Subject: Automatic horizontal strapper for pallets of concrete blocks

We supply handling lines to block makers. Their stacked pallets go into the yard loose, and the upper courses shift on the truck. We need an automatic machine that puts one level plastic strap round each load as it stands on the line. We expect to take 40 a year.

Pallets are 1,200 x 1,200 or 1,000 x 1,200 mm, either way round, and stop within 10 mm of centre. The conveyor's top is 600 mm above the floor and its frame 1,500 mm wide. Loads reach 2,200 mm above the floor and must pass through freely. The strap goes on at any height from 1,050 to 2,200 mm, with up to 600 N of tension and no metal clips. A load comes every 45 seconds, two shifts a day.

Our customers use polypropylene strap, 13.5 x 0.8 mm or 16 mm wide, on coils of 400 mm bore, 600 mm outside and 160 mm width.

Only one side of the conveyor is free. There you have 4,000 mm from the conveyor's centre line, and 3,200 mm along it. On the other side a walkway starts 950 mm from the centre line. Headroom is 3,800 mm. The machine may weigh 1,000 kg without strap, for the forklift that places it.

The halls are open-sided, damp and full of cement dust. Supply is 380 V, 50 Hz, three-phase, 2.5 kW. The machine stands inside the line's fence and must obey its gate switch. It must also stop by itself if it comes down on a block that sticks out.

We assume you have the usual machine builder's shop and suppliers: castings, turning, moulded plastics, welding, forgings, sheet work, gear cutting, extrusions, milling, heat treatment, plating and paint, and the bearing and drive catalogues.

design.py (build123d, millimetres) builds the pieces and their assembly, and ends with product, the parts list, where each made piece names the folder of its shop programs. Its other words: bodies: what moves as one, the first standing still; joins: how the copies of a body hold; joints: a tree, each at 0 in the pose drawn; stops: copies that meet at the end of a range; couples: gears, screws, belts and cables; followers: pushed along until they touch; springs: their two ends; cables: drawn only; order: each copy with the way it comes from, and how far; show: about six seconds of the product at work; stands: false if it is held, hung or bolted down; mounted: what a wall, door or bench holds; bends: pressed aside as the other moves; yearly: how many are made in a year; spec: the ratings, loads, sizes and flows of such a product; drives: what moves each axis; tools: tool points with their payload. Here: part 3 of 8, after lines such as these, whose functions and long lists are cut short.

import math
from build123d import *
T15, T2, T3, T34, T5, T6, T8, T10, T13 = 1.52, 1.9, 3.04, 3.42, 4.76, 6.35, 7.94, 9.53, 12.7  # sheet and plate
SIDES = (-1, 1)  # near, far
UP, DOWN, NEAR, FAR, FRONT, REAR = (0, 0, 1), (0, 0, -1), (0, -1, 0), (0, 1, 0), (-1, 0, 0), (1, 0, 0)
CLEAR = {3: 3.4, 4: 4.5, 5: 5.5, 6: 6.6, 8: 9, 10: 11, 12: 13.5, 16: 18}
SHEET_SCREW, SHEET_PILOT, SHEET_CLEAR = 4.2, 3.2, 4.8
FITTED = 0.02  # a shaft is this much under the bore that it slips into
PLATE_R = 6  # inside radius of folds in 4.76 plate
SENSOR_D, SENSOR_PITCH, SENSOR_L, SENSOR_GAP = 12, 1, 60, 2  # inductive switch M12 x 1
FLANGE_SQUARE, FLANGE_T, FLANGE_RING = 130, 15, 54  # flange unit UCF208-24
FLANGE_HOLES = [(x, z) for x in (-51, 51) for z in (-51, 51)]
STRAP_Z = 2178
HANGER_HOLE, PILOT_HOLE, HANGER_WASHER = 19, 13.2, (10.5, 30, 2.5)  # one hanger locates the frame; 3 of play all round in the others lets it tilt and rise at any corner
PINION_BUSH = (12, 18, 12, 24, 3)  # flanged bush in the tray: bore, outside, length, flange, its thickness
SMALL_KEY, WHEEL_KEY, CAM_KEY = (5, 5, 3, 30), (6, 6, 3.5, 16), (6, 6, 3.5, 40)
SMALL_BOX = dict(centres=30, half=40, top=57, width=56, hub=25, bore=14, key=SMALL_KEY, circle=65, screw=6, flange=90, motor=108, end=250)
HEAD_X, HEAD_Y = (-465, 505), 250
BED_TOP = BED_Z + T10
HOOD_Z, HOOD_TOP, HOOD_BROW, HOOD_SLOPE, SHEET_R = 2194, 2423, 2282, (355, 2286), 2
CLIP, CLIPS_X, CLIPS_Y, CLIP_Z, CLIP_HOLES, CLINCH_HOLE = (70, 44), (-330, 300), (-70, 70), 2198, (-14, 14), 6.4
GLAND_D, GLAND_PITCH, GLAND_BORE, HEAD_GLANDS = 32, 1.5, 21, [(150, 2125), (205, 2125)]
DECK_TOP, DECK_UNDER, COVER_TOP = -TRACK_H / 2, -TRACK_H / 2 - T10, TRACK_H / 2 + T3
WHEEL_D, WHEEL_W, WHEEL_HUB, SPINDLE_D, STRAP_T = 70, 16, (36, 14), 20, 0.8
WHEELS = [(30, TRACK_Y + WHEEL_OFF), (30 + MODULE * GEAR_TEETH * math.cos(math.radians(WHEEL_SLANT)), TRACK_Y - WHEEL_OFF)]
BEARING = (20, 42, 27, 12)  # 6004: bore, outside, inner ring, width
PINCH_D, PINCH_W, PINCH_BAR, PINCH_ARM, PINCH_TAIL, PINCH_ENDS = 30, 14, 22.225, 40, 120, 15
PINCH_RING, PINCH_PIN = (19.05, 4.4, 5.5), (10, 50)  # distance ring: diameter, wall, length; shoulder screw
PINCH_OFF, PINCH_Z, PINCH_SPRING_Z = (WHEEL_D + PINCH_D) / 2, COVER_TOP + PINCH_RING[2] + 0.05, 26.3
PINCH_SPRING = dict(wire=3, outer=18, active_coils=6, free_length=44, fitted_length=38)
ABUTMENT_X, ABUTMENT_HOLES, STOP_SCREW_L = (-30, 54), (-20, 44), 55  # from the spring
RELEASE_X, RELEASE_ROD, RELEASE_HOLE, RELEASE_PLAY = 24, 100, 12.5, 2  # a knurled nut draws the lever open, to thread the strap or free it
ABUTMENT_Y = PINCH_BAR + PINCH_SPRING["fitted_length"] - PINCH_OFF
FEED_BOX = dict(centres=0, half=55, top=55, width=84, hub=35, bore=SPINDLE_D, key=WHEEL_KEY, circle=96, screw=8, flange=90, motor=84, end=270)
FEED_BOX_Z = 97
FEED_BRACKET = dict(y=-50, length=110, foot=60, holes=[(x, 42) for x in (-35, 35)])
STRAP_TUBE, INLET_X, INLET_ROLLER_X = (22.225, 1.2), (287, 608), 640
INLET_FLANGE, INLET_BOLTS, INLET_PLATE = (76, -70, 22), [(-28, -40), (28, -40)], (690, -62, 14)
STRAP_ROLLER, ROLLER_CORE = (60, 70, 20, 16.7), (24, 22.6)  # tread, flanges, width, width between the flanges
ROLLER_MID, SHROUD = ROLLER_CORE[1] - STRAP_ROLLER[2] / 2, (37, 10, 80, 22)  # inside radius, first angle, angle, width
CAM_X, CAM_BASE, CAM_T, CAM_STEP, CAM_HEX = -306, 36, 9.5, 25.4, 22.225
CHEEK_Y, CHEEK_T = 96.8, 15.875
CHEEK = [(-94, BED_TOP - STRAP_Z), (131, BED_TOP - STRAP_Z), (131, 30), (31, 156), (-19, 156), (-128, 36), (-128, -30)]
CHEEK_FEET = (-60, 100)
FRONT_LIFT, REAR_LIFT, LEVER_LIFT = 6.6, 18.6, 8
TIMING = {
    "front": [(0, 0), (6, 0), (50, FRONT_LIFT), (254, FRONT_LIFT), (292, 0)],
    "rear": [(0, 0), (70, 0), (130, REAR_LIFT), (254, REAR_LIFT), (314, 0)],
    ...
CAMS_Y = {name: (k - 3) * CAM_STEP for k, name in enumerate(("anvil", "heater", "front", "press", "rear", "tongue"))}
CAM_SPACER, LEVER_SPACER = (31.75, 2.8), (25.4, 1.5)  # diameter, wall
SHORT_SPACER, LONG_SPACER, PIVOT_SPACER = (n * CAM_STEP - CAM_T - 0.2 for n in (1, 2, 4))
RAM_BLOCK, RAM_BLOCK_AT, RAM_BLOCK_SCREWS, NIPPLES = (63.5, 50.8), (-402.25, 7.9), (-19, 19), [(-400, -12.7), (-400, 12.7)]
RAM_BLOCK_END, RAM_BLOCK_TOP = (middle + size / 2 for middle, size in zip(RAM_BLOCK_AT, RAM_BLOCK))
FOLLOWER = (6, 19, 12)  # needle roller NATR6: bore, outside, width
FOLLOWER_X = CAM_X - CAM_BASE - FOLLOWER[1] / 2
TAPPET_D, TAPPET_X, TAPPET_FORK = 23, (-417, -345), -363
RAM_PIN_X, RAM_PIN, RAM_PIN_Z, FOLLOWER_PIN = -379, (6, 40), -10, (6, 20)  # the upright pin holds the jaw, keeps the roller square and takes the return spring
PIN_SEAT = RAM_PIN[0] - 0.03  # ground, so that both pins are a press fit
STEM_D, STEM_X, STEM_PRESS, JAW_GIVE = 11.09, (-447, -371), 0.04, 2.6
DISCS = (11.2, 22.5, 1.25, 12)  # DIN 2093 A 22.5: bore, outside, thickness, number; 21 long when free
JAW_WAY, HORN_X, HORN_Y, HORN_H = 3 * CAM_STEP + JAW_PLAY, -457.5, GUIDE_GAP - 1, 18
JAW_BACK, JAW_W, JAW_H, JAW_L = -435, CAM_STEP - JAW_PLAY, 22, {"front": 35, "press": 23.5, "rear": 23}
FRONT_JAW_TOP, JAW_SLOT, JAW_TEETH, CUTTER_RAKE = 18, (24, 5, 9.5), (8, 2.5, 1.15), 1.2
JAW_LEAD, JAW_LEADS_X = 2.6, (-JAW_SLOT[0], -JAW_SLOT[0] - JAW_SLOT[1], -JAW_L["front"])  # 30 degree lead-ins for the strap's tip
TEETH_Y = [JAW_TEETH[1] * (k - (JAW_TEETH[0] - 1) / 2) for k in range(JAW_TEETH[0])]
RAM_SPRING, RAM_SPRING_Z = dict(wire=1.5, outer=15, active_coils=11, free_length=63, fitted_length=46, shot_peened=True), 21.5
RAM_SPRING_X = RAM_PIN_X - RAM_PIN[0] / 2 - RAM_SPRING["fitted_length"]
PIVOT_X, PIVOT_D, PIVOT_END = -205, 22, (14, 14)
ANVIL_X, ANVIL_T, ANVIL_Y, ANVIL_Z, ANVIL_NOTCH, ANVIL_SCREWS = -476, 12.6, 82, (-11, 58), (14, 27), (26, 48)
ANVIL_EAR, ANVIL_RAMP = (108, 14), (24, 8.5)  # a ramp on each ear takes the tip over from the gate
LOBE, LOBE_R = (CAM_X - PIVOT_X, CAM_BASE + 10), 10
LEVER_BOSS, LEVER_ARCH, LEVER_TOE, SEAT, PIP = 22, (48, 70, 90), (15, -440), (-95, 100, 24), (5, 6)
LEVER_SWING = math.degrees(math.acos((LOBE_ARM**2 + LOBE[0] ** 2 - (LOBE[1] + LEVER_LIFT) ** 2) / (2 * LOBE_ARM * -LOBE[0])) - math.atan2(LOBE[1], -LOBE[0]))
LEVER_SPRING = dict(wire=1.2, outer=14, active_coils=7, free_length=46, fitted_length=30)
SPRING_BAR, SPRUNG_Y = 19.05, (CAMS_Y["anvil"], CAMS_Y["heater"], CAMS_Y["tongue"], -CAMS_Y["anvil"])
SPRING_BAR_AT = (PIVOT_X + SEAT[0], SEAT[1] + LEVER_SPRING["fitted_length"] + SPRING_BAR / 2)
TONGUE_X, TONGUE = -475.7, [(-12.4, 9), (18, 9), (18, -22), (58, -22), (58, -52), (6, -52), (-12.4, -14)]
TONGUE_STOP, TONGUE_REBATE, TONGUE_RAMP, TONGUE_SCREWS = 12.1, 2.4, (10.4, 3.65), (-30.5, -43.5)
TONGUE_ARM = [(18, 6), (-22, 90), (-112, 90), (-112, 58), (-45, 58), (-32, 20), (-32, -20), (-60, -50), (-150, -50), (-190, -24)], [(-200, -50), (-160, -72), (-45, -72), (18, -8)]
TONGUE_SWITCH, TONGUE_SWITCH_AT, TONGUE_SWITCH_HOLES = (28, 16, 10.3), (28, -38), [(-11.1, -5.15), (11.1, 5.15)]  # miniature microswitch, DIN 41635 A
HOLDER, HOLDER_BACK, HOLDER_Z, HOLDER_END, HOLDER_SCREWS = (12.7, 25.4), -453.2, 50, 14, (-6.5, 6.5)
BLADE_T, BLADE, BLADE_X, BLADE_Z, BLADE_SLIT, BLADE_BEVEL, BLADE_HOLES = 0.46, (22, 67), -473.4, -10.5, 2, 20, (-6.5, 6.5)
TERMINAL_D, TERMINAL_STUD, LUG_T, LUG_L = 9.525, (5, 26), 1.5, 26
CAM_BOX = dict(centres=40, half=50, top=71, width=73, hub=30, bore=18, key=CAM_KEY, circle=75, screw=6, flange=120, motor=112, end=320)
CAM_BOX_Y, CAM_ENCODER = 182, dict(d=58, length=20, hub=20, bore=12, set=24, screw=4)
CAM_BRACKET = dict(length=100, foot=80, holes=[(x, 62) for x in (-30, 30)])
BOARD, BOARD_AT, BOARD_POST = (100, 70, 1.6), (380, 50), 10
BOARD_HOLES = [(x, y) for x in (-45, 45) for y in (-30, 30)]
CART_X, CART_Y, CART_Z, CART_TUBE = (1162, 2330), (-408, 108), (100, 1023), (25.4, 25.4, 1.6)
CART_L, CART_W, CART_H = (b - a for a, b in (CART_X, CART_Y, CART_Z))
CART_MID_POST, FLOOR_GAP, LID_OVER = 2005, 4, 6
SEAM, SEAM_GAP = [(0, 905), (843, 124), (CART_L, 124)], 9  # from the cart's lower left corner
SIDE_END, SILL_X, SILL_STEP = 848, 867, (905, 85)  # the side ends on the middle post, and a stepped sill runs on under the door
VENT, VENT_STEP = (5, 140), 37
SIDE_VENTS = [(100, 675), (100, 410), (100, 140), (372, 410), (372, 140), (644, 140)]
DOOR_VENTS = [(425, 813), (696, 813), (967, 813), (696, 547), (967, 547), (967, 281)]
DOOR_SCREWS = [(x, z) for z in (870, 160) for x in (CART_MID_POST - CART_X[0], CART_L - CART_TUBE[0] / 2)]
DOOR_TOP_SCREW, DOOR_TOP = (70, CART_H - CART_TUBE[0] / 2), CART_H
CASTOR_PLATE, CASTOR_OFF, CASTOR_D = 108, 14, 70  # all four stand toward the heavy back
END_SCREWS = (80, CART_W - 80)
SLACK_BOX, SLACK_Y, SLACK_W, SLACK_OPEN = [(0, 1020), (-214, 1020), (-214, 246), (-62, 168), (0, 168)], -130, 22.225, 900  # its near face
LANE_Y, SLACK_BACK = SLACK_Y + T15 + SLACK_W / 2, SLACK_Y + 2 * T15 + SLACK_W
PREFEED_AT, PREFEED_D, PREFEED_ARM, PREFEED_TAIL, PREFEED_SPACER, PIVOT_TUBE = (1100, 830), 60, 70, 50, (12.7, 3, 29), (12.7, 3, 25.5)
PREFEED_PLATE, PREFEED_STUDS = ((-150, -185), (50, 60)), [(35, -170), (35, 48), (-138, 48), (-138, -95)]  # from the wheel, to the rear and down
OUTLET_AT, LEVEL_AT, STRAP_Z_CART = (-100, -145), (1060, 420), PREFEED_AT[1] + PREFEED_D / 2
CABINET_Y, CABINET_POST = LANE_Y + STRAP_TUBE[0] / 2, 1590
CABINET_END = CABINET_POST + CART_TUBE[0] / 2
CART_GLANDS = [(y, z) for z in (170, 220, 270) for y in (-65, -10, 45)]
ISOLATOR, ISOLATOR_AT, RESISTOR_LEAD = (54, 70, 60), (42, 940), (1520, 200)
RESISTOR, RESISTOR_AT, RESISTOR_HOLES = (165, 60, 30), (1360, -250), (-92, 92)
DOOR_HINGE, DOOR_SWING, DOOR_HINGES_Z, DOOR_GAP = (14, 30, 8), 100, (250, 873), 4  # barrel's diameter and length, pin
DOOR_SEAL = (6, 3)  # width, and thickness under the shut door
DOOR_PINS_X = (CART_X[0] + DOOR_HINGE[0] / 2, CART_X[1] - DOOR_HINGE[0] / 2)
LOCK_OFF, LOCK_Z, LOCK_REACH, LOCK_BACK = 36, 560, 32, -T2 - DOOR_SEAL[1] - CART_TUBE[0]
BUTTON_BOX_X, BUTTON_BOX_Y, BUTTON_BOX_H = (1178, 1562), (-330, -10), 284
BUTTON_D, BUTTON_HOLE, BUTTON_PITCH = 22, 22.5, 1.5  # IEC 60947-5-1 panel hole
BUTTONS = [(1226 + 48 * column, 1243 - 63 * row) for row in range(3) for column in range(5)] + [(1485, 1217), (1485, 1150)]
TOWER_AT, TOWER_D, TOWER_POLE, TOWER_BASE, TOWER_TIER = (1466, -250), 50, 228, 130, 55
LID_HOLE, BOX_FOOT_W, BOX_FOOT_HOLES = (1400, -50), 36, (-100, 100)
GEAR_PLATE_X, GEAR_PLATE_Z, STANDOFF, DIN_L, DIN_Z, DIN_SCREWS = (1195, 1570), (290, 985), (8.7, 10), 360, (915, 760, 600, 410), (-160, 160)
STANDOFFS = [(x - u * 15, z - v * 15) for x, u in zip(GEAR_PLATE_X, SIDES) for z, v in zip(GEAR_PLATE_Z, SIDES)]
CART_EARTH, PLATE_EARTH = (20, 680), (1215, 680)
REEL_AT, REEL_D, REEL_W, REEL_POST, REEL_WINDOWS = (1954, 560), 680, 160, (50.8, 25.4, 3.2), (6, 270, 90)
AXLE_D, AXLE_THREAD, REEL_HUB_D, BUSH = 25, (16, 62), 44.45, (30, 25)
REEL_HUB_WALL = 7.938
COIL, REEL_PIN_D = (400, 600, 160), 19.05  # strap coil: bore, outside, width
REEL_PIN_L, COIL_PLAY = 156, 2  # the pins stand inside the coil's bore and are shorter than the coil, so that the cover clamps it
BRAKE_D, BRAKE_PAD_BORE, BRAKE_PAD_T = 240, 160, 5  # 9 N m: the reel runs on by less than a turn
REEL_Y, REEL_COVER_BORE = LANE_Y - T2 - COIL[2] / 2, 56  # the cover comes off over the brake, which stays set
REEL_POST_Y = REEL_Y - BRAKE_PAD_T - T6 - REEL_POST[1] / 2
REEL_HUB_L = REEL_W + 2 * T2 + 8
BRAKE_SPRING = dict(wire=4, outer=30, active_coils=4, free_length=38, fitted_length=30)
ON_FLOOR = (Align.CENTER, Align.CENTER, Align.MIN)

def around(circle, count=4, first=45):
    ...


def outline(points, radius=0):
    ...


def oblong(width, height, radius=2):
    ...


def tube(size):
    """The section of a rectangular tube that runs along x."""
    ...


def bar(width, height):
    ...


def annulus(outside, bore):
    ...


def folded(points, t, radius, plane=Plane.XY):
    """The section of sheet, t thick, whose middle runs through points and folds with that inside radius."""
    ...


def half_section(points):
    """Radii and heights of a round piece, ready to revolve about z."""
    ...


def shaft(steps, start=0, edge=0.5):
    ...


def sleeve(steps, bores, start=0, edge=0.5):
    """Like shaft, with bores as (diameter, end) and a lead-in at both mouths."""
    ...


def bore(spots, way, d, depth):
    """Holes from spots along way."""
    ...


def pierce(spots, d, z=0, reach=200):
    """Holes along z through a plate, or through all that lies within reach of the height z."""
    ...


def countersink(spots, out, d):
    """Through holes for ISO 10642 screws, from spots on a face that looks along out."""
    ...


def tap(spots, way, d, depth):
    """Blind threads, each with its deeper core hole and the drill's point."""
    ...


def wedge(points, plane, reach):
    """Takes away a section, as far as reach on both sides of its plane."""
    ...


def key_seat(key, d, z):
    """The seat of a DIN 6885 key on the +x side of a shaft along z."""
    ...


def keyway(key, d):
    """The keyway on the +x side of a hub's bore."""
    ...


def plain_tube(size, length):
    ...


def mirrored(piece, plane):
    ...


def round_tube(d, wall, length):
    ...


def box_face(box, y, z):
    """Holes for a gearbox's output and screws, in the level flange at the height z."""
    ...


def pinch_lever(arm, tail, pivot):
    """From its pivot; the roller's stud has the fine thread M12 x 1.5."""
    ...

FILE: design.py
def make_pinch_ring():
    return round_tube(*PINCH_RING)


def make_abutment():
    """From the spring's line."""
    height = PINCH_SPRING_Z - COVER_TOP - PINCH_BAR / 2
    with BuildPart() as part:
        with Locations((ABUTMENT_X[0], 0, 0)):
            Box(ABUTMENT_X[1] - ABUTMENT_X[0], PINCH_BAR, PINCH_BAR, align=(Align.MIN, Align.CENTER, Align.CENTER))
        pierce([(x, 0) for x in ABUTMENT_HOLES], CLEAR[6])
        bore([(0, -PINCH_BAR, height)], FAR, 8, 2 * PINCH_BAR)
        bore([(RELEASE_X, -PINCH_BAR, height)], FAR, RELEASE_HOLE, 2 * PINCH_BAR)
    return part.part


INLET_FACE = HEAD_X[1] + T15


def make_inlet_tube():
    return round_tube(*STRAP_TUBE, INLET_X[1] - INLET_X[0])


def make_inlet_flange():
    """From the tube's middle."""
    width, low, top = INLET_FLANGE
    with BuildPart() as part:
        extrude(outline([(-width / 2, low), (width / 2, low), (width / 2, top), (-width / 2, top)], 5), T5)
        pierce([(0, 0)], STRAP_TUBE[0] + 0.3)
        pierce(INLET_BOLTS, CLEAR[6])
    return part.part


def make_inlet_plate():
    end, low, top = INLET_PLATE
    with BuildPart() as part:
        extrude(outline([(INLET_FACE + T5, low), (end, low), (end, top), (INLET_FACE + T5, top)], 2), T5)
        pierce([(INLET_ROLLER_X, -STRAP_ROLLER[0] / 2)], CLEAR[8])
    return part.part


def make_shroud():
    """It keeps a slack strap between the roller's flanges; from the roller's axis."""
    radius, first, angle, width = SHROUD
    with BuildPart() as part:
        with BuildSketch():
            with BuildLine():
                CenterArc((0, 0), radius + T15 / 2, first, angle)
            trace(line_width=T15)
        extrude(amount=width, dir=UP)
    return part.part


def make_feed_bracket():
    """From the middle of its heel on the bed."""
    size, axis = FEED_BRACKET, WHEELS[0][1] - FEED_BRACKET["y"]
    top = STRAP_Z + FEED_BOX_Z + FEED_BOX["width"] / 2 + T5 / 2 - BED_TOP
    with BuildPart() as part:
        extrude(folded([(size["foot"], T5 / 2), (T5 / 2, T5 / 2), (T5 / 2, top), (axis - FEED_BOX["half"], top)], T5, PLATE_R, Plane.YZ), size["length"] / 2, dir=REAR, both=True)
        pierce(size["holes"], CLEAR[8], 0, 2 * T5)
        box_face(FEED_BOX, axis, top)
    return part.part


# ---------------------------------------------------------------- head: sealing unit
def make_near_cheek():
    """From the camshaft on its inner face; it holds a 6004 bearing."""
    _, seat, _, width = BEARING
    with BuildPart() as part:
        extrude(outline(CHEEK, 6), CHEEK_T)
        bore([(0, 0, 0)], UP, seat - FITTED, width)
        pierce([(0, 0)], seat - 6)
        pierce([(PIVOT_X - CAM_X, 0)], PIVOT_END[0])
        pierce([(SPRING_BAR_AT[0] - CAM_X, SPRING_BAR_AT[1])], CLEAR[8])
        countersink([(RAM_BLOCK_AT[0] - CAM_X + x, RAM_BLOCK_AT[1], CHEEK_T) for x in RAM_BLOCK_SCREWS], UP, 8)
        tap([(x, CHEEK[0][1], CHEEK_T / 2) for x in CHEEK_FEET], FAR, 8, 18)
    return part.part


def make_far_cheek():
    return mirrored(make_near_cheek(), Plane.XY)


JOURNAL_END, CAM_BOX_END = CHEEK_Y + BEARING[3] + 2, CAM_BOX_Y + CAM_BOX["width"] / 2
CAMSHAFT_END = CAM_BOX_END + CAM_ENCODER["set"] + CAM_ENCODER["screw"]


def make_camshaft():
    """Hexagon bar with turned ends; its z is the machine's y."""
    with BuildPart() as part:
        with BuildSketch():
            RegularPolygon(CAM_HEX / 2, 6, major_radius=False)
        extrude(amount=CHEEK_Y, both=True)
        revolve(shaft([(BEARING[0], JOURNAL_END), (CAM_BOX["bore"] - FITTED, CAM_BOX_END), (CAM_ENCODER["bore"], CAMSHAFT_END)], -JOURNAL_END), Axis.Z)
        key_seat(CAM_KEY, CAM_BOX["bore"], CAM_BOX_Y)
    return part.part


def cam(timing, follower):
    """Dwells are arcs about the shaft, and each flank is two arcs that meet smoothly. follower: the way in which it stands."""
    spots = [(Vector(CAM_BASE + lift, 0).rotate(Axis.Z, follower + angle), Vector(0, 1).rotate(Axis.Z, follower + angle)) for angle, lift in timing[1:]]
    with BuildPart() as part:
        with BuildSketch():
            with BuildLine():
                for (a, ta), (b, tb) in zip(spots, spots[1:] + spots[:1]):
                    if abs(a.length - b.length) < 1e-6:
                        TangentArc(a, b, tangent=ta)
                        continue
                    chord, both, bend = b - a, ta + tb, 2 * (1 - ta.dot(tb))
                    reach = (math.sqrt(chord.dot(both) ** 2 + bend * chord.dot(chord)) - chord.dot(both)) / bend
                    middle = (a + b + (ta - tb) * reach) / 2
                    TangentArc(a, middle, tangent=ta)
                    TangentArc(b, middle, tangent=-tb)
            make_face()
            RegularPolygon((CAM_HEX + 0.06) / 2, 6, major_radius=False, mode=Mode.SUBTRACT)
        extrude(amount=CAM_T / 2, dir=UP, both=True)
    return part.part


def make_front_cam():
    return cam(TIMING["front"], 180)


def make_press_cam():
    return cam(TIMING["press"], 180)


def make_rear_cam():
    return cam(TIMING["rear"], 180)


def make_heater_cam():
    return cam(TIMING["heater"], 90)


def make_anvil_cam():
    return cam(TIMING["anvil"], 90)


def make_tongue_cam():
    return cam(TIMING["tongue"], 90)


def make_short_spacer():
    return round_tube(*CAM_SPACER, SHORT_SPACER)


def make_long_spacer():
    return round_tube(*CAM_SPACER, LONG_SPACER)


def make_lever_spacer():
    return round_tube(*LEVER_SPACER, SHORT_SPACER)


def make_pivot_spacer():
    return round_tube(*LEVER_SPACER, PIVOT_SPACER)


RAMS = ("front", "press", "rear")
RAM_SLOT = (RAM_PIN[0] + 0.2, RAM_PIN_X - REAR_LIFT - 1)  # width, and the middle of its round end
GREASE_WAY, HORN_L = 5, RAM_BLOCK_END - RAM_BLOCK[0] - HORN_X


def make_ram_block():
    """From the strap's middle. Over each ram lie its return spring and the slot for its pin; each nipple feeds two rams with grease. Two horns guide the jaws."""
    with BuildPart() as part:
        with Locations((RAM_BLOCK_AT[0], 0, RAM_BLOCK_AT[1])):
            Box(RAM_BLOCK[0], 2 * CHEEK_Y, RAM_BLOCK[1])
        with BuildSketch(Plane.YZ.offset(HORN_X)):
            Rectangle(2 * HORN_Y, HORN_H)
            Rectangle(JAW_WAY, HORN_H, mode=Mode.SUBTRACT)
        extrude(amount=HORN_L)
        bore([(RAM_BLOCK_END, CAMS_Y[ram], 0) for ram in RAMS], FRONT, TAPPET_D, RAM_BLOCK[0])
        bore([(RAM_BLOCK_END, CAMS_Y[ram], RAM_SPRING_Z) for ram in RAMS], FRONT, RAM_SPRING["outer"] + 1, RAM_BLOCK_END - RAM_SPRING_X)
        with BuildSketch():
            with Locations(*[(RAM_BLOCK_END, CAMS_Y[ram]) for ram in RAMS]):
                SlotCenterToCenter(2 * (RAM_BLOCK_END - RAM_SLOT[1]), RAM_SLOT[0])
        extrude(amount=RAM_BLOCK_TOP, mode=Mode.SUBTRACT)
        with Locations(*[(x, y, 0) for x, y in NIPPLES]):
            Cylinder(GREASE_WAY / 2, RAM_BLOCK_TOP, align=ON_FLOOR, mode=Mode.SUBTRACT)
            Cone(0, GREASE_WAY / 2, 0.3 * GREASE_WAY, align=(Align.CENTER, Align.CENTER, Align.MAX), mode=Mode.SUBTRACT)
        tap([(x, y, RAM_BLOCK_TOP) for x, y in NIPPLES], DOWN, 6, 8)
        for side in SIDES:
            tap([(RAM_BLOCK_AT[0] + x, side * CHEEK_Y, RAM_BLOCK_AT[1]) for x in RAM_BLOCK_SCREWS], (0, -side, 0), 8, 17)
    return part.part


TAPPET_L = TAPPET_X[1] - TAPPET_X[0]


def make_tappet():
    """From the face that bears on the disc springs; the roller runs in its fork."""
    with BuildPart() as part:
        revolve(sleeve([(TAPPET_D - 0.04, TAPPET_L)], [(DISCS[0], TAPPET_L)]), Axis.Z)
        with Locations((0, 0, TAPPET_FORK - TAPPET_X[0])):
            Box(FOLLOWER[2] + 0.2, 2 * TAPPET_D, TAPPET_L, align=ON_FLOOR, mode=Mode.SUBTRACT)
        bore([(-TAPPET_D, 0, FOLLOWER_X - TAPPET_X[0])], REAR, PIN_SEAT, 2 * TAPPET_D)
        bore([(0, -TAPPET_D, RAM_PIN_X - TAPPET_X[0])], FAR, PIN_SEAT, 2 * TAPPET_D)
    return part.part


def make_jaw_stem():
    """From the end that is pressed into the jaw. The ram's pin in its slot holds the disc springs 3 shorter than they are free."""
    with BuildPart() as part:
        revolve(shaft([(STEM_D + STEM_PRESS, STEM_X[1] - STEM_X[0])]), Axis.Z)
        with BuildSketch(Plane((0, 0, RAM_PIN_X - JAW_GIVE / 2 - STEM_X[0]), x_dir=UP, z_dir=FAR)):
            SlotOverall(RAM_PIN[0] + JAW_GIVE, RAM_PIN[0] + 0.1)
        extrude(amount=STEM_D, both=True, mode=Mode.SUBTRACT)
    return part.part


def jaw(length, teeth, top=JAW_H / 2):
    """From the middle of its back; it works toward -x, where teeth grip the strap."""
    depth, seat = JAW_TEETH[2], JAW_BACK - STEM_X[0] + 1
    with BuildPart() as part:
        with Locations((0, 0, -JAW_H / 2)):
            Box(length, JAW_W, top + JAW_H / 2, align=(Align.MAX, Align.CENTER, Align.MIN))
        if teeth:
            with Locations(*[Location((-length, y, 0), (0, 0, 45)) for y in TEETH_Y]):
                Box(depth * math.sqrt(2), depth * math.sqrt(2), 60, mode=Mode.SUBTRACT)
        revolve(Rot(0, -90, 0) * half_section([(0, 0), (STEM_D / 2, 0), (STEM_D / 2, seat), (0, seat + 0.3 * STEM_D)]), Axis.X, mode=Mode.SUBTRACT)
    return part.part


def make_front_gripper():
    """The strap passes through its slot, whose far edge is the cutter's counter-blade. Vee grooves give lead-ins to the slot's mouth and to the corner that meets the returning tip."""
    (behind, width, top), near, slope = JAW_SLOT, -JAW_W / 2, math.tan(math.radians(30))
    with BuildPart() as part:
        add(jaw(JAW_L["front"], True, FRONT_JAW_TOP))
        with Locations((-behind, 0, top)):
            Box(width, 2 * JAW_W, 2 * JAW_H, align=(Align.MAX, Align.CENTER, Align.MAX), mode=Mode.SUBTRACT)
        for x in JAW_LEADS_X:
            wedge([(x - JAW_LEAD * slope, near), (x + JAW_LEAD * slope, near), (x, near + JAW_LEAD)], Plane.XY, JAW_H)
    return part.part


def make_rear_gripper():
    return jaw(JAW_L["rear"], True)


def make_press_cutter():
    """A groove beside its near edge leaves the bevel that shears the strap."""
    with BuildPart() as part:
        add(jaw(JAW_L["press"], False))
        with Locations(Location((-JAW_L["press"], -JAW_W / 2 + CUTTER_RAKE + 0.2, 0), (0, 0, 45))):
            Box(CUTTER_RAKE * math.sqrt(2), CUTTER_RAKE * math.sqrt(2), 60, mode=Mode.SUBTRACT)
    return part.part


def make_pivot_shaft():
    d, length = PIVOT_END
    with BuildPart() as part:
        revolve(shaft([(d - FITTED, -CHEEK_Y), (PIVOT_D - 0.05, CHEEK_Y), (d - FITTED, CHEEK_Y + length)], -CHEEK_Y - length), Axis.Z)
    return part.part


def lever(edge, lobe, seat):
    """From the pivot. lobe and seat: how far the cam's lobe and the spring's seat are turned from where they lie on a lever that is down at home."""
    with BuildPart() as part:
        with BuildSketch():
            Polygon(*edge, align=None)
            Circle(LEVER_BOSS)
            with Locations(Rot(0, 0, lobe) * Pos(*LOBE)):
                Circle(LOBE_R)
                Rectangle(2 * LOBE_R, LOBE_R, align=(Align.CENTER, Align.MIN))
            with Locations(Rot(0, 0, seat) * Pos(*SEAT[:2])):
                Rectangle(SEAT[2], 18, align=(Align.CENTER, Align.MAX))
                Rectangle(*PIP, align=(Align.CENTER, Align.MIN))
            Circle(PIVOT_D / 2, mode=Mode.SUBTRACT)
        extrude(amount=T10 / 2, dir=UP, both=True)
    return part.part


def arch(end):
    """The edge of a lever that reaches over the rams to the machine's x of end."""
    tip, (under, brow, over), (toe, heel) = end - PIVOT_X, LEVER_ARCH, LEVER_TOE
    return [(tip, toe), (heel - PIVOT_X, toe), (heel - PIVOT_X + 4, under), (-45, under), (-LEVER_BOSS + 4, -4), (LEVER_BOSS - 4, 6), (-22, over), (tip + 30, over), (tip, brow)]


def make_anvil_lever():
    with BuildPart() as part:
        add(lever(arch(ANVIL_X), 0, 0))
        tap([(ANVIL_X - PIVOT_X, z, 0) for z in ANVIL_SCREWS], REAR, 5, 14)
    return part.part

def make_heater_lever():
    """As it stands when down."""
    with BuildPart() as part:
        add(lever(arch(HOLDER_BACK), 0, LEVER_SWING))
        tap([(HOLDER_BACK - PIVOT_X, HOLDER_Z + z, 0) for z in HOLDER_SCREWS], REAR, 5, 9)
    return part.part


def make_tongue_lever():
    """As it stands when up; it reaches round behind its cam and under the rams."""
    tip, (upper, lower) = TONGUE_X + T6 - PIVOT_X, TONGUE_ARM
    with BuildPart() as part:
        add(lever([*upper, (tip, upper[-1][1]), (tip, lower[0][1]), *lower], -LEVER_SWING, 0))
        tap([(tip, z, 0) for z in TONGUE_SCREWS], REAR, 5, 12)
    return part.part


def make_tongue():
    """From the strap's middle on its front face. The tip runs up the ramp into the rebate, whose wall stops it."""
    near, (run, fall) = TONGUE[0][0], TONGUE_RAMP
    with BuildPart() as part:
        extrude(outline(TONGUE), T6, dir=UP)
        wedge([(near, 0), (TONGUE_STOP, 0), (TONGUE_STOP, TONGUE_REBATE), (near + run, TONGUE_REBATE), (near, TONGUE_REBATE + fall)], Plane.XZ, 60)
        countersink([(CAMS_Y["tongue"], z, 0) for z in TONGUE_SCREWS], DOWN, 5)
        pierce([(TONGUE_SWITCH_AT[0] + y, TONGUE_SWITCH_AT[1] + z) for y, z in TONGUE_SWITCH_HOLES], 3)
    return part.part


def make_anvil():
    """From the strap's middle on its working face. Its teeth face the grippers, and run the way in which it lifts out; the notch clears the blade's screws."""
    (low, top), (notch, floor), depth = ANVIL_Z, ANVIL_NOTCH, JAW_TEETH[2]
    (end, ear), (run, fall) = ANVIL_EAR, ANVIL_RAMP
    half = [(end, low), (end, ear), (ANVIL_Y, ear), (ANVIL_Y, top), (notch, top), (notch, floor)]
    with BuildPart() as part:
        extrude(outline(half + [(-y, z) for y, z in half[::-1]], 5), -ANVIL_T)
        for side in SIDES:
            wedge([(side * (end - run), 0), (side * end, 0), (side * end, -fall)], Plane.XZ, top)
        with Locations(*[Location((side * CAM_STEP + y, 0, 0), (0, 45, 0)) for side in SIDES for y in TEETH_Y]):
            Box(depth * math.sqrt(2), 3 * top, depth * math.sqrt(2), mode=Mode.SUBTRACT)
        countersink([(side * CAMS_Y["anvil"], z, -ANVIL_T) for side in SIDES for z in ANVIL_SCREWS], DOWN, 5)
    return part.part


HOLDER_Y = (CAMS_Y["heater"] - 8, HOLDER_END)
TERMINAL_L = HOLDER_BACK - HOLDER[0] - BLADE_X - BLADE_T


def make_blade_holder():
    """Phenolic laminate insulates the blade's terminals from the lever; its x is the machine's y."""
    with BuildPart() as part:
        with Locations((HOLDER_Y[0], 0, 0)):
            Box(HOLDER_Y[1] - HOLDER_Y[0], HOLDER[1], HOLDER[0], align=(Align.MIN, Align.CENTER, Align.MAX))
        pierce([(CAMS_Y["heater"], z) for z in HOLDER_SCREWS], CLEAR[5])
        pierce([(y, 0) for y in BLADE_HOLES], TERMINAL_STUD[0] + 0.1)
    return part.part


def make_blade_terminal():
    """From its shoulder on the holder. The blade is screwed to its face, and the cable's lug lies between two nuts on its stud: no current passes a joint on plastic."""
    d, length = TERMINAL_STUD
    with BuildPart() as part:
        revolve(shaft([(TERMINAL_D, 0), (d, length)], -TERMINAL_L, 0.4), Axis.Z)
        tap([(0, 0, -TERMINAL_L)], UP, 3, 5.5)
    return part.part


def make_heater_blade():
    """The slit leads the current down one leg and up the other, 21 milliohms when hot; the long legs let it follow the press, and the bevel finds the way between the two layers."""
    width, height = BLADE
    with BuildPart() as part:
        with BuildSketch():
            RectangleRounded(width, height, 1.5, align=(Align.CENTER, Align.MIN))
            with Locations((0, height)):
                SlotOverall(2 * (height - 7), BLADE_SLIT, rotation=90, mode=Mode.SUBTRACT)
        extrude(amount=BLADE_T)
        pierce([(y, HOLDER_Z - BLADE_Z) for y in BLADE_HOLES], CLEAR[3])
        wedge([(0, 0), (BLADE_T / math.tan(math.radians(BLADE_BEVEL)), 0), (0, BLADE_T)], Plane.YZ, width)
    return part.part


def make_spring_bar():
    with BuildPart() as part:
        extrude(bar(SPRING_BAR, SPRING_BAR), CHEEK_Y, both=True)
        pierce([(y, 0) for y in SPRUNG_Y], 6)
        for side in SIDES:
            tap([(side * CHEEK_Y, 0, 0)], (-side, 0, 0), 8, 11)
    return part.part


def make_cam_bracket():
    """From the middle of its heel on the bed."""
    size, axis = CAM_BRACKET, STRAP_Z - BED_TOP
    with BuildPart() as part:
        extrude(folded([(size["foot"], T5 / 2), (T5 / 2, T5 / 2), (T5 / 2, axis + CAM_BOX["half"] - 5)], T5, PLATE_R, Plane.YZ), size["length"] / 2, dir=REAR, both=True)
        pierce(size["holes"], CLEAR[8], 0, 2 * T5)
        bore([(0, 0, axis)], FAR, CAM_BOX["hub"] + 6, T5)
        bore([(x, 0, axis + z) for x, z in around(CAM_BOX["circle"])], FAR, CLEAR[CAM_BOX["screw"]], T5)
    return part.part


def coil_spring(size):
    return round_tube(size["outer"], size["wire"], size["fitted_length"])


def make_ram_spring():
    return coil_spring(RAM_SPRING)


def make_lever_spring():
    return coil_spring(LEVER_SPRING)


def make_pinch_spring():
    return coil_spring(PINCH_SPRING)


def make_head_board():
    with BuildPart() as part:
        Box(*BOARD, align=ON_FLOOR)
        pierce(BOARD_HOLES, 3.2)
    return part.part


# ---------------------------------------------------------------- cart
CART_POST_L, SILL_H = CART_H - 2 * CART_TUBE[0], SEAM[1][1] - SEAM_GAP / 2
END_HOLES = [(y, z) for y in END_SCREWS for z in (CART_TUBE[0] / 2, CART_H - CART_TUBE[0] / 2)]
BOX_FEET = [(x - way * BOX_FOOT_W / 2, sum(BUTTON_BOX_Y) / 2) for x, way in zip(BUTTON_BOX_X, SIDES)]
BOX_SCREWS = [(x, y + s) for x, y in BOX_FEET for s in BOX_FOOT_HOLES]


def make_cart_rail():
    return plain_tube(CART_TUBE, CART_L)


def make_door_rail():
    with BuildPart() as part:
        extrude(tube(CART_TUBE), CART_L)
        bore([(DOOR_TOP_SCREW[0], -CART_TUBE[0] / 2, 0)], FAR, SHEET_PILOT, CART_TUBE[2])
    return part.part


def make_cart_post():
    return plain_tube(CART_TUBE, CART_POST_L)


def make_door_post():
    with BuildPart() as part:
        extrude(tube(CART_TUBE), CART_POST_L)
        bore([(z - CART_TUBE[0], -CART_TUBE[0] / 2, 0) for _, z in DOOR_SCREWS[::2]], FAR, SHEET_PILOT, CART_TUBE[2])
    return part.part


def make_cart_cross():
    return plain_tube(CART_TUBE, CART_W - 2 * CART_TUBE[0])


def make_end_cross():
    with BuildPart() as part:
        extrude(tube(CART_TUBE), CART_W - 2 * CART_TUBE[0])
        bore([(y - CART_TUBE[0], -CART_TUBE[0] / 2, 0) for y in END_SCREWS], FAR, SHEET_PILOT, CART_TUBE[2])
    return part.part


def make_reel_post():
    with BuildPart() as part:
        extrude(tube(REEL_POST), CART_POST_L)
        pierce([(REEL_AT[1] - CART_Z[0] - CART_TUBE[0], 0)], AXLE_D)
    return part.part


def make_reel_cross():
    return plain_tube(REEL_POST, CART_W - 2 * CART_TUBE[0])


def make_castor_plate():
    with BuildPart() as part:
        extrude(oblong(CASTOR_PLATE, CASTOR_PLATE, 4), T6)
        pierce([(CASTOR_OFF, CASTOR_OFF)], CLEAR[12])
    return part.part


def vented(edge, vents):
    with BuildSketch() as sketch:
        add(outline(edge, 1))
        with Locations(*[(x + k * VENT_STEP, z) for x, z in vents for k in (-1, 0, 1)]):
            SlotOverall(VENT[1], VENT[0], rotation=90, mode=Mode.SUBTRACT)
    return sketch.sketch


def make_cart_side():
    with BuildPart() as part:
        extrude(vented([(0, 0), (SIDE_END, 0), (SIDE_END, SILL_H), (SEAM[1][0], SILL_H), (0, SEAM[0][1] - SEAM_GAP / 2)], SIDE_VENTS), T15)
    return part.part


def make_cart_sill():
    x, z = SILL_STEP
    with BuildPart() as part:
        extrude(outline([(SILL_X, 0), (CART_L, 0), (CART_L, SILL_H), (x, SILL_H), (x, z), (SILL_X, z)], 1), T15)
    return part.part


def make_cart_door():
    with BuildPart() as part:
        extrude(vented([*[(x, z + SEAM_GAP / 2) for x, z in SEAM], (CART_L, DOOR_TOP), (0, DOOR_TOP)], DOOR_VENTS), T15)
        pierce([DOOR_TOP_SCREW, *DOOR_SCREWS], SHEET_CLEAR)
    return part.part


def panel(width, height):
    with BuildSketch() as sketch:
        RectangleRounded(width, height, 1, align=Align.MIN)
    return sketch.sketch


CART_INSIDE, CART_DECK = CART_Y[1] - CART_TUBE[0], CART_Z[0] + CART_TUBE[0]
CABINET_H = CART_Z[1] - CART_DECK - T15
DOOR_X = (DOOR_PINS_X[0] + DOOR_HINGE[0] / 2 + 1, CABINET_POST - DOOR_GAP / 2), (CABINET_POST + DOOR_GAP / 2, DOOR_PINS_X[1] - DOOR_HINGE[0] / 2 - 1)
LOCKS_X = [CABINET_POST + side * LOCK_OFF for side in SIDES]


def back_door(k):
    with BuildPart() as part:
        extrude(panel(DOOR_X[k][1] - DOOR_X[k][0], CART_H - 2 * DOOR_GAP), T2)
        pierce([(LOCKS_X[k] - DOOR_X[k][0], LOCK_Z - CART_Z[0] - DOOR_GAP)], BUTTON_HOLE)
    return part.part


def make_cabinet_door():
    return back_door(0)


def make_reel_door():
    return back_door(1)


def door_seal(k):
    """From its middle; it lies on the flats of posts and rails."""
    width, height = DOOR_X[k][1] - DOOR_X[k][0] - 2, CART_H - 2 * DOOR_GAP - 2
    with BuildPart() as part:
        with BuildSketch():
            Rectangle(width, height)
            Rectangle(width - 2 * DOOR_SEAL[0], height - 2 * DOOR_SEAL[0], mode=Mode.SUBTRACT)
        extrude(amount=DOOR_SEAL[1])
    return part.part


def make_cabinet_seal():
    return door_seal(0)


def make_reel_seal():
    return door_seal(1)


def make_cabinet_wall():
    """From the cart's front end, on its floor; the notch clears the upper cross tube."""
    length, notch, foot = CABINET_END - CART_X[0], CART_TUBE[0] + 0.5, CART_DECK + T15
    with BuildPart() as part:
        extrude(outline([(0, 0), (length, 0), (length, CABINET_H), (notch, CABINET_H), (notch, CABINET_H - notch), (0, CABINET_H - notch)], 1), T2)
        pierce([(x - CART_X[0], z - foot) for x, z in STANDOFFS], STANDOFF[0])
        pierce([(RESISTOR_LEAD[0] - CART_X[0], RESISTOR_LEAD[1] - foot)], GLAND_D + 0.4)
    return part.part


def make_partition():
    """Between cabinet and reel, from the cabinet's wall."""
    with BuildPart() as part:
        extrude(panel(CART_INSIDE - CABINET_Y - T2, CABINET_H), T2)
        pierce([(CART_EARTH[0] - CABINET_Y - T2, CART_EARTH[1] - CART_DECK - T15)], CLEAR[6])
    return part.part


def make_strap_tube():
    return round_tube(*STRAP_TUBE, CABINET_END - CART_X[0] + T15)


def make_cart_front_end():
    with BuildPart() as part:
        extrude(panel(CART_W, CART_H), T15)
        for spots, d in ((CART_GLANDS, GLAND_D + 0.4), ([ISOLATOR_AT], BUTTON_HOLE), ([(LANE_Y, STRAP_Z_CART)], STRAP_TUBE[0] + 0.3)):
            pierce([(y - CART_Y[0], z - CART_Z[0]) for y, z in spots], d)
    return part.part


def make_cart_rear_end():
    with BuildPart() as part:
        extrude(panel(CART_W, CART_H), T15)
        pierce(END_HOLES, SHEET_CLEAR)
    return part.part


FLOOR_Y = CART_Y[0] + CART_TUBE[0] + FLOOR_GAP


def make_cart_floor():
    with BuildPart() as part:
        with BuildSketch():
            add(panel(CART_L, CART_INSIDE - FLOOR_Y))
            with Locations((CART_TUBE[0] + 0.5, 0)):  # under the cabinet it reaches over the back rail
                Rectangle(CABINET_POST - CART_X[0] - 1.5 * CART_TUBE[0] - 1, CART_INSIDE - FLOOR_Y + 15, align=Align.MIN)
            with Locations((REEL_AT[0] - CART_X[0], REEL_POST_Y - FLOOR_Y)):
                RectangleRounded(REEL_POST[0] + 1, REEL_POST[1] + 1, 2, mode=Mode.SUBTRACT)
        extrude(amount=T15)
        pierce([(RESISTOR_AT[0] + x - CART_X[0], RESISTOR_AT[1] - FLOOR_Y) for x in RESISTOR_HOLES], CLEAR[5])
    return part.part


def make_cart_lid():
    with BuildPart() as part:
        extrude(panel(CART_L + 2 * LID_OVER, CART_W + 2 * LID_OVER), T2)
        pierce([(LID_HOLE[0] - CART_X[0] + LID_OVER, LID_HOLE[1] - CART_Y[0] + LID_OVER)], 60)
        pierce([(x - CART_X[0] + LID_OVER, y - CART_Y[0] + LID_OVER) for x, y in BOX_SCREWS], CLEAR[6])
    return part.part


def make_slack_side():
    with BuildPart() as part:
        extrude(outline(SLACK_BOX, SHEET_R), T15)
    return part.part


PREFEED_OFF = (PREFEED_D + PINCH_D) / 2
PREFEED_PIVOT = (-PREFEED_ARM, -PREFEED_OFF)
PREFEED_SPRING_X, PREFEED_ABUTMENT_Y = -PREFEED_ARM - PREFEED_TAIL, PINCH_OFF + ABUTMENT_Y - PREFEED_OFF
PREFEED_LANE, PREFEED_BOX_Z = LANE_Y - SLACK_BACK - T5, PREFEED_SPACER[2] + SMALL_BOX["width"] / 2  # from the plate's outer face
PREFEED_NECK, PREFEED_END = (PREFEED_BOX_Z + side * (SMALL_BOX["width"] / 2 + 3) for side in SIDES)
PREFEED_ABUTMENT_SCREWS = [(PREFEED_SPRING_X + x, PREFEED_ABUTMENT_Y) for x in ABUTMENT_HOLES]


def make_slack_back():
    """The pre-feed's wheel and rollers reach in through it."""
    def on_sheet(spots):
        return [(PREFEED_AT[0] + x - CART_X[0] + T15, PREFEED_AT[1] - y) for x, y in spots]

    with BuildPart() as part:
        add(make_slack_side())
        pierce(on_sheet([(0, 0)]), PREFEED_D + 4)
        pierce(on_sheet([(0, -PREFEED_OFF)]), PINCH_D + 6)
        pierce(on_sheet([OUTLET_AT]), STRAP_ROLLER[1] + 4)
        pierce(on_sheet(PREFEED_STUDS), 5)
        pierce([(LEVEL_AT[0] - CART_X[0] + T15, LEVEL_AT[1])], SENSOR_D + 2)
    return part.part


def make_slack_edge():
    """It closes the slack box at the front and below; the strap leaves above it."""
    edge = [(x + T15 * (x < 0), min(z + T15, SLACK_OPEN)) for x, z in SLACK_BOX[1:]]
    with BuildPart() as part:
        extrude(folded(edge, T15, SHEET_R), SLACK_W, dir=UP)
    return part.part


def make_pre_feed_plate():
    """From the wheel's axis on its outer face."""
    (x0, y0), (x1, y1) = PREFEED_PLATE
    with BuildPart() as part:
        extrude(outline([(x0, y0), (x1, y0), (x1, y1), (x0, y1)], 5), -T5)
        pierce([(0, 0)], 26)
        pierce([(0, -PREFEED_OFF)], PINCH_D + 6)
        pierce([OUTLET_AT], CLEAR[8])
        pierce(PREFEED_STUDS, CLEAR[5])
        countersink([(x, y, -T5) for x, y in [*around(SMALL_BOX["circle"]), PREFEED_PIVOT, *PREFEED_ABUTMENT_SCREWS]], DOWN, 6)
    return part.part


def make_pre_feed_wheel():
    """Wheel and shaft in one; its rim is knurled."""
    with BuildPart() as part:
        revolve(shaft([(PREFEED_D, PREFEED_LANE + WHEEL_W / 2), (20, PREFEED_NECK), (SMALL_BOX["bore"] - FITTED, PREFEED_END)], PREFEED_LANE - WHEEL_W / 2), Axis.Z)
        key_seat(SMALL_KEY, SMALL_BOX["bore"], PREFEED_BOX_Z)
        tap([(0, 0, PREFEED_END)], DOWN, 5, 12)
    return part.part


def make_pre_feed_lever():
    return pinch_lever(PREFEED_ARM, PREFEED_TAIL, PIVOT_TUBE[0] + 0.1)


def make_pre_feed_spacer():
    return round_tube(*PREFEED_SPACER)


def make_pivot_tube():
    return round_tube(*PIVOT_TUBE)


LID_TOP = CART_Z[1] + T2
BUTTON_BOX_D = BUTTON_BOX_Y[1] - BUTTON_BOX_Y[0]


def make_button_box():
    """Front and top in one; from the lower left corner of its face."""
    top = BUTTON_BOX_H - T15 / 2
    with BuildPart() as part:
        extrude(folded([(T15 / 2, 0), (T15 / 2, top), (BUTTON_BOX_D, top)], T15, SHEET_R, Plane.YZ), BUTTON_BOX_X[1] - BUTTON_BOX_X[0], dir=REAR)
        bore([(x - BUTTON_BOX_X[0], 0, z - LID_TOP) for x, z in BUTTONS], FAR, BUTTON_HOLE, T15)
        pierce([(TOWER_AT[0] - BUTTON_BOX_X[0], TOWER_AT[1] - BUTTON_BOX_Y[0])], BUTTON_HOLE, top, T15)
    return part.part


def make_button_box_back():
    with BuildPart() as part:
        extrude(panel(BUTTON_BOX_X[1] - BUTTON_BOX_X[0], BUTTON_BOX_H - T15), T15)
    return part.part


def make_button_box_end():
    with BuildPart() as part:
        extrude(panel(BUTTON_BOX_D, BUTTON_BOX_H), T15)
    return part.part


def make_box_foot():
    with BuildPart() as part:
        extrude(oblong(BOX_FOOT_W, BUTTON_BOX_D - 2 * T15), T5)
        pierce([(0, y) for y in BOX_FOOT_HOLES], 6)
    return part.part


def make_gear_plate():
    (x0, x1), (z0, z1) = GEAR_PLATE_X, GEAR_PLATE_Z
    with BuildPart() as part:
        extrude(panel(x1 - x0, z1 - z0), T2)
        pierce([((x1 - x0) / 2 + x, z - z0) for x in DIN_SCREWS for z in DIN_Z], SHEET_PILOT)
        pierce([(x - x0, z - z0) for x, z in [PLATE_EARTH, *STANDOFFS]], CLEAR[6])
    return part.part


AXLE_SHOULDER = REEL_Y - REEL_POST_Y + REEL_POST[1] / 2 + REEL_HUB_L - 3


def make_reel_axle():
    """From its fixed end; the brake's spring and nut sit on the thread."""
    thread, length = AXLE_THREAD
    with BuildPart() as part:
        revolve(shaft([(AXLE_D - 0.06, AXLE_SHOULDER), (thread - 3, AXLE_SHOULDER + 4), (thread, AXLE_SHOULDER + length)], edge=0.9), Axis.Z)
    return part.part


def make_brake_plate():
    with BuildPart() as part:
        extrude(annulus(BRAKE_D, AXLE_D + 0.3), T6)
    return part.part


def make_brake_pad():
    with BuildPart() as part:
        extrude(annulus(BRAKE_D, BRAKE_PAD_BORE), BRAKE_PAD_T)
    return part.part


def make_reel_hub():
    seat, width = BUSH
    with BuildPart() as part:
        revolve(sleeve([(REEL_HUB_D, REEL_HUB_L)], [(seat, width), (REEL_HUB_D - 2 * REEL_HUB_WALL, REEL_HUB_L - width), (seat, REEL_HUB_L)]), Axis.Z)
    return part.part


REEL_PINS = around(COIL[0] - 2 * COIL_PLAY - REEL_PIN_D, 3, 90)


def reel_disc(hole):
    count, radius, d = REEL_WINDOWS
    with BuildPart() as part:
        extrude(annulus(REEL_D, hole), T2)
        pierce(around(2 * radius, count, 0), d)
        pierce(REEL_PINS, CLEAR[8])
    return part.part


def make_reel_disc():
    return reel_disc(REEL_HUB_D + 0.3)


def make_reel_cover():
    return reel_disc(REEL_COVER_BORE)


def make_reel_pin():
    with BuildPart() as part:
        Cylinder(REEL_PIN_D / 2, REEL_PIN_L, align=ON_FLOOR)
        tap([(0, 0, REEL_PIN_L)], DOWN, 8, 18)
    return part.part


def make_brake_spring():
    return coil_spring(BRAKE_SPRING)


# ---------------------------------------------------------------- standard parts
HANGING = (Align.CENTER, Align.CENTER, Align.MAX)
HEXAGON = {3: (5.5, 2, 2.4), 5: (8, 3.5, 4.7), 6: (10, 4, 5.2), 8: (13, 5.3, 6.8), 10: (16, 6.4, 8.4), 12: (18, 7.5, 10.8), 16: (24, 10, 14.8)}  # across flats, head, nut
SOCKET = {3: 2.5, 4: 3, 5: 4, 6: 5, 8: 6, 10: 8}
WASHERS = {"ISO7089 M12": (13, 24, 2.5), "ISO7089 M16": (17, 30, 3), "washer DIN 9021 5.3 x 22": (5.3, 22, 2), "washer DIN 9021 M6": (6.4, 18, 1.6), "washer DIN 9021 M10": HANGER_WASHER,
           "washer DIN 9021 M16": (17, 50, 3)}  # bore, outside, thickness


def hexagon(flats, z=0):
    with BuildSketch(Plane.XY.offset(z)) as sketch:
        RegularPolygon(flats / 2, 6, major_radius=False)
    return sketch.sketch


def make_standard(name):
    """A screw, nut, rod, stud or washer by its standard's name, such as ISO4017 M10x25."""
    with BuildPart() as part:
        if name in WASHERS:
            extrude(annulus(WASHERS[name][1], WASHERS[name][0]), WASHERS[name][2])
            return part.part
        kind, size = name.split()
        d, length = (float(n) for n in (size.lstrip("M") + "x0").split("x")[:2])
        if length and kind not in ("STUD", "STANDOFF"):
            Cylinder(d / 2, length, align=HANGING)
        if kind == "STUD":
            Cylinder(d / 2, length, align=ON_FLOOR)
        elif kind == "STANDOFF":
            extrude(annulus(STANDOFF[0], d), length)
        elif kind == "CLINCH":
            extrude(annulus(8.7, d), 2)
            extrude(annulus(CLINCH_HOLE, d), -0.9)
        elif kind == "DIN466":
            revolve(sleeve([(2 * d, 1.3 * d), (4 * d, 2.3 * d)], [(d, 2.3 * d)], edge=0.3), Axis.Z)
        elif kind == "ISO4017":
            extrude(hexagon(HEXAGON[d][0]), HEXAGON[d][1])
        elif kind == "ISO4762":
            Cylinder((1.5 * d + 1) / 2, d, align=ON_FLOOR)
            extrude(hexagon(SOCKET[d], d), -d / 2, mode=Mode.SUBTRACT)
        elif kind in ("ISO7380", "ISO7045", "TAPPING"):
            r, h = (0.875 * d, 0.55 * d) if kind == "ISO7380" else (0.94 * d, 0.8 * d)
            revolve(half_section([(0, 0), (r, 0), (r, 0.3 * h), (0.8 * r, 0.7 * h), (0.5 * r, h), (0, h)]), Axis.Z)
            extrude(hexagon(0.6 * d, h), -0.6 * h, mode=Mode.SUBTRACT)
        elif kind == "ISO10642":
            Cone(d / 2, 1.12 * d, 0.62 * d, align=HANGING)
            extrude(hexagon(0.6 * d), -0.4 * d, mode=Mode.SUBTRACT)
        elif kind == "ISO4026":
            extrude(hexagon(d / 2), -0.4 * d, mode=Mode.SUBTRACT)
        elif kind != "ROD":
            flats, _, height = HEXAGON[d]
            extrude(hexagon(flats), d / 2 if kind == "ISO4035" else height)
            if kind == "ISO7040":
                Cylinder(0.47 * flats, height + 0.3 * d, align=ON_FLOOR)
            pierce([(0, 0)], d)
    return part.part


def make_thumb_screw(length):
    """DIN 464, M5."""
    with BuildPart() as part:
        revolve(shaft([(5, 0), (10, 7.5), (20, 11.5)], -length), Axis.Z)
    return part.part


def make_star_knob():
    with BuildPart() as part:
        revolve(shaft([(8, 0), (18, 13), (40, 25)], -16, 1), Axis.Z)
        pierce(around(46, 7), 13)
    return part.part


def make_dowel(size):
    with BuildPart() as part:
        revolve(shaft([size], edge=0.4), Axis.Z)
    return part.part


def make_nipple():
    """DIN 71412 A, M6."""
    with BuildPart() as part:
        extrude(hexagon(7), 3)
        revolve(shaft([(6, 0), (4.6, 6.5), (6.5, 10.5)], -5.5, 0.4), Axis.Z)
    return part.part


def make_disc_stack():
    """Its discs face each other in turn; they are drawn as one piece"""
    inside, outside, t, count = DISCS
    step = (TAPPET_X[0] - JAW_BACK) / count
    rim = [p for k in range(0, count, 2) for p in ((outside / 2, (k + 1) * step - t), (outside / 2, (k + 1) * step + t), (inside / 2 + 2, (k + 2) * step))]
    with BuildPart() as part:
        revolve(half_section([(inside / 2, 0), (inside / 2 + 2, 0), *rim, (inside / 2, count * step)]), Axis.Z)
    return part.part


def make_follower_ring():
    with BuildPart() as part:
        revolve(sleeve([(15, 0.5), (9, FOLLOWER[2] - 0.5), (15, FOLLOWER[2])], [(FOLLOWER[0], FOLLOWER[2])], edge=0.1), Axis.Z)
    return part.part


def make_follower():
    with BuildPart() as part:
        revolve(sleeve([(FOLLOWER[1], FOLLOWER[2] - 0.55)], [(9.1, FOLLOWER[2] - 0.55)], 0.55, 0.3), Axis.Z)
    return part.part


def make_pinion_bush():
    """From the underside of its flange."""
    inside, outside, length, flange, t = PINION_BUSH
    with BuildPart() as part:
        revolve(sleeve([(outside, 0), (flange, t)], [(inside, t)], t - length), Axis.Z)
    return part.part


def make_key(key):
    """DIN 6885 A, from the middle of its underside; it lies along z."""
    width, height, _, length = key
    with BuildPart() as part:
        with BuildSketch(Plane((0, 0, 0), x_dir=UP, z_dir=REAR)):
            SlotOverall(length, width)
        extrude(amount=height)
    return part.part


def make_bearing_ring(size, outer):
    inside, outside, middle, width = size
    with BuildPart() as part:
        extrude(annulus(outside, middle + 0.4) if outer else annulus(middle, inside), width)
    return part.part


def make_ring_nut(d):
    with BuildPart() as part:
        extrude(hexagon(d + 6), 6)
        pierce([(0, 0)], d)
    return part.part


def make_gland():
    with BuildPart() as part:
        extrude(hexagon(GLAND_D + 5), 7)
        revolve(shaft([(GLAND_D, 7), (GLAND_D + 3, 28)], -10, 2), Axis.Z)
        pierce([(0, 0)], GLAND_BORE)
    return part.part


# ---------------------------------------------------------------- bought units
def make_gearmotor(box, terminals_on_face=False):
    """A hollow-shaft gearbox about z, with its motor along +x."""
    width, half, neck, d = box["width"], box["half"], box["half"] + 15, box["motor"]
    axis = Plane((0, box["centres"], 0), x_dir=FAR, z_dir=REAR)
    body = neck + 0.62 * (box["end"] - neck)
    with BuildPart() as part:
        with BuildSketch():
            with Locations((0, (box["top"] - half) / 2)):
                RectangleRounded(2 * half, half + box["top"], half / 6)
        extrude(amount=width / 2, both=True)
        with BuildSketch(axis):
            Circle(0.42 * width)
        extrude(amount=neck)
        with BuildSketch(axis.offset(neck)):
            Circle(box["flange"] / 2)
        extrude(amount=12)
        with BuildSketch(axis.offset(neck + 12)):
            if box["centres"]:
                Circle(0.43 * d)
                with PolarLocations(0.43 * d, 20):
                    Rectangle(0.13 * d, 0.03 * d)
            else:
                RectangleRounded(d, d, 8)
        extrude(amount=body - neck - 12)
        with BuildSketch(axis.offset(body)):
            Circle(0.48 * d)
        extrude(amount=box["end"] - body)
        fillet(part.edges().filter_by(GeomType.CIRCLE).sort_by(Axis.X)[-1], d / 8)
        with Locations(Pos((neck + 12 + body) / 2, box["centres"], 0) * Rot(0 if terminals_on_face else -90, 0, 0)):
            Box(0.55 * d, 0.5 * d, 0.68 * d, align=ON_FLOOR)
        pierce([(0, 0)], box["hub"] + 0.2)
        Cylinder(0.7 * half + 0.5, width / 3 + 0.1, mode=Mode.SUBTRACT)
        for side in SIDES:
            bore([(x, y, side * width / 2) for x, y in around(box["circle"])], (0, 0, -side), box["screw"], 2 * box["screw"])
    return part.part


def make_hollow_shaft(box):
    """With the output wheel, which the gearbox holds endwise."""
    with BuildPart() as part:
        extrude(annulus(box["hub"], box["bore"]), box["width"] / 2 + 3, both=True)
        extrude(annulus(1.4 * box["half"], box["bore"]), box["width"] / 6, both=True)
        keyway(box["key"], box["bore"])
    return part.part


def make_flange_housing():
    with BuildPart() as part:
        extrude(oblong(FLANGE_SQUARE, FLANGE_SQUARE, 14), FLANGE_T)
        Cone(54, 48, 36, align=ON_FLOOR)
        pierce([(0, 0)], FLANGE_RING + 0.2)
        pierce(FLANGE_HOLES, 16)
    return part.part
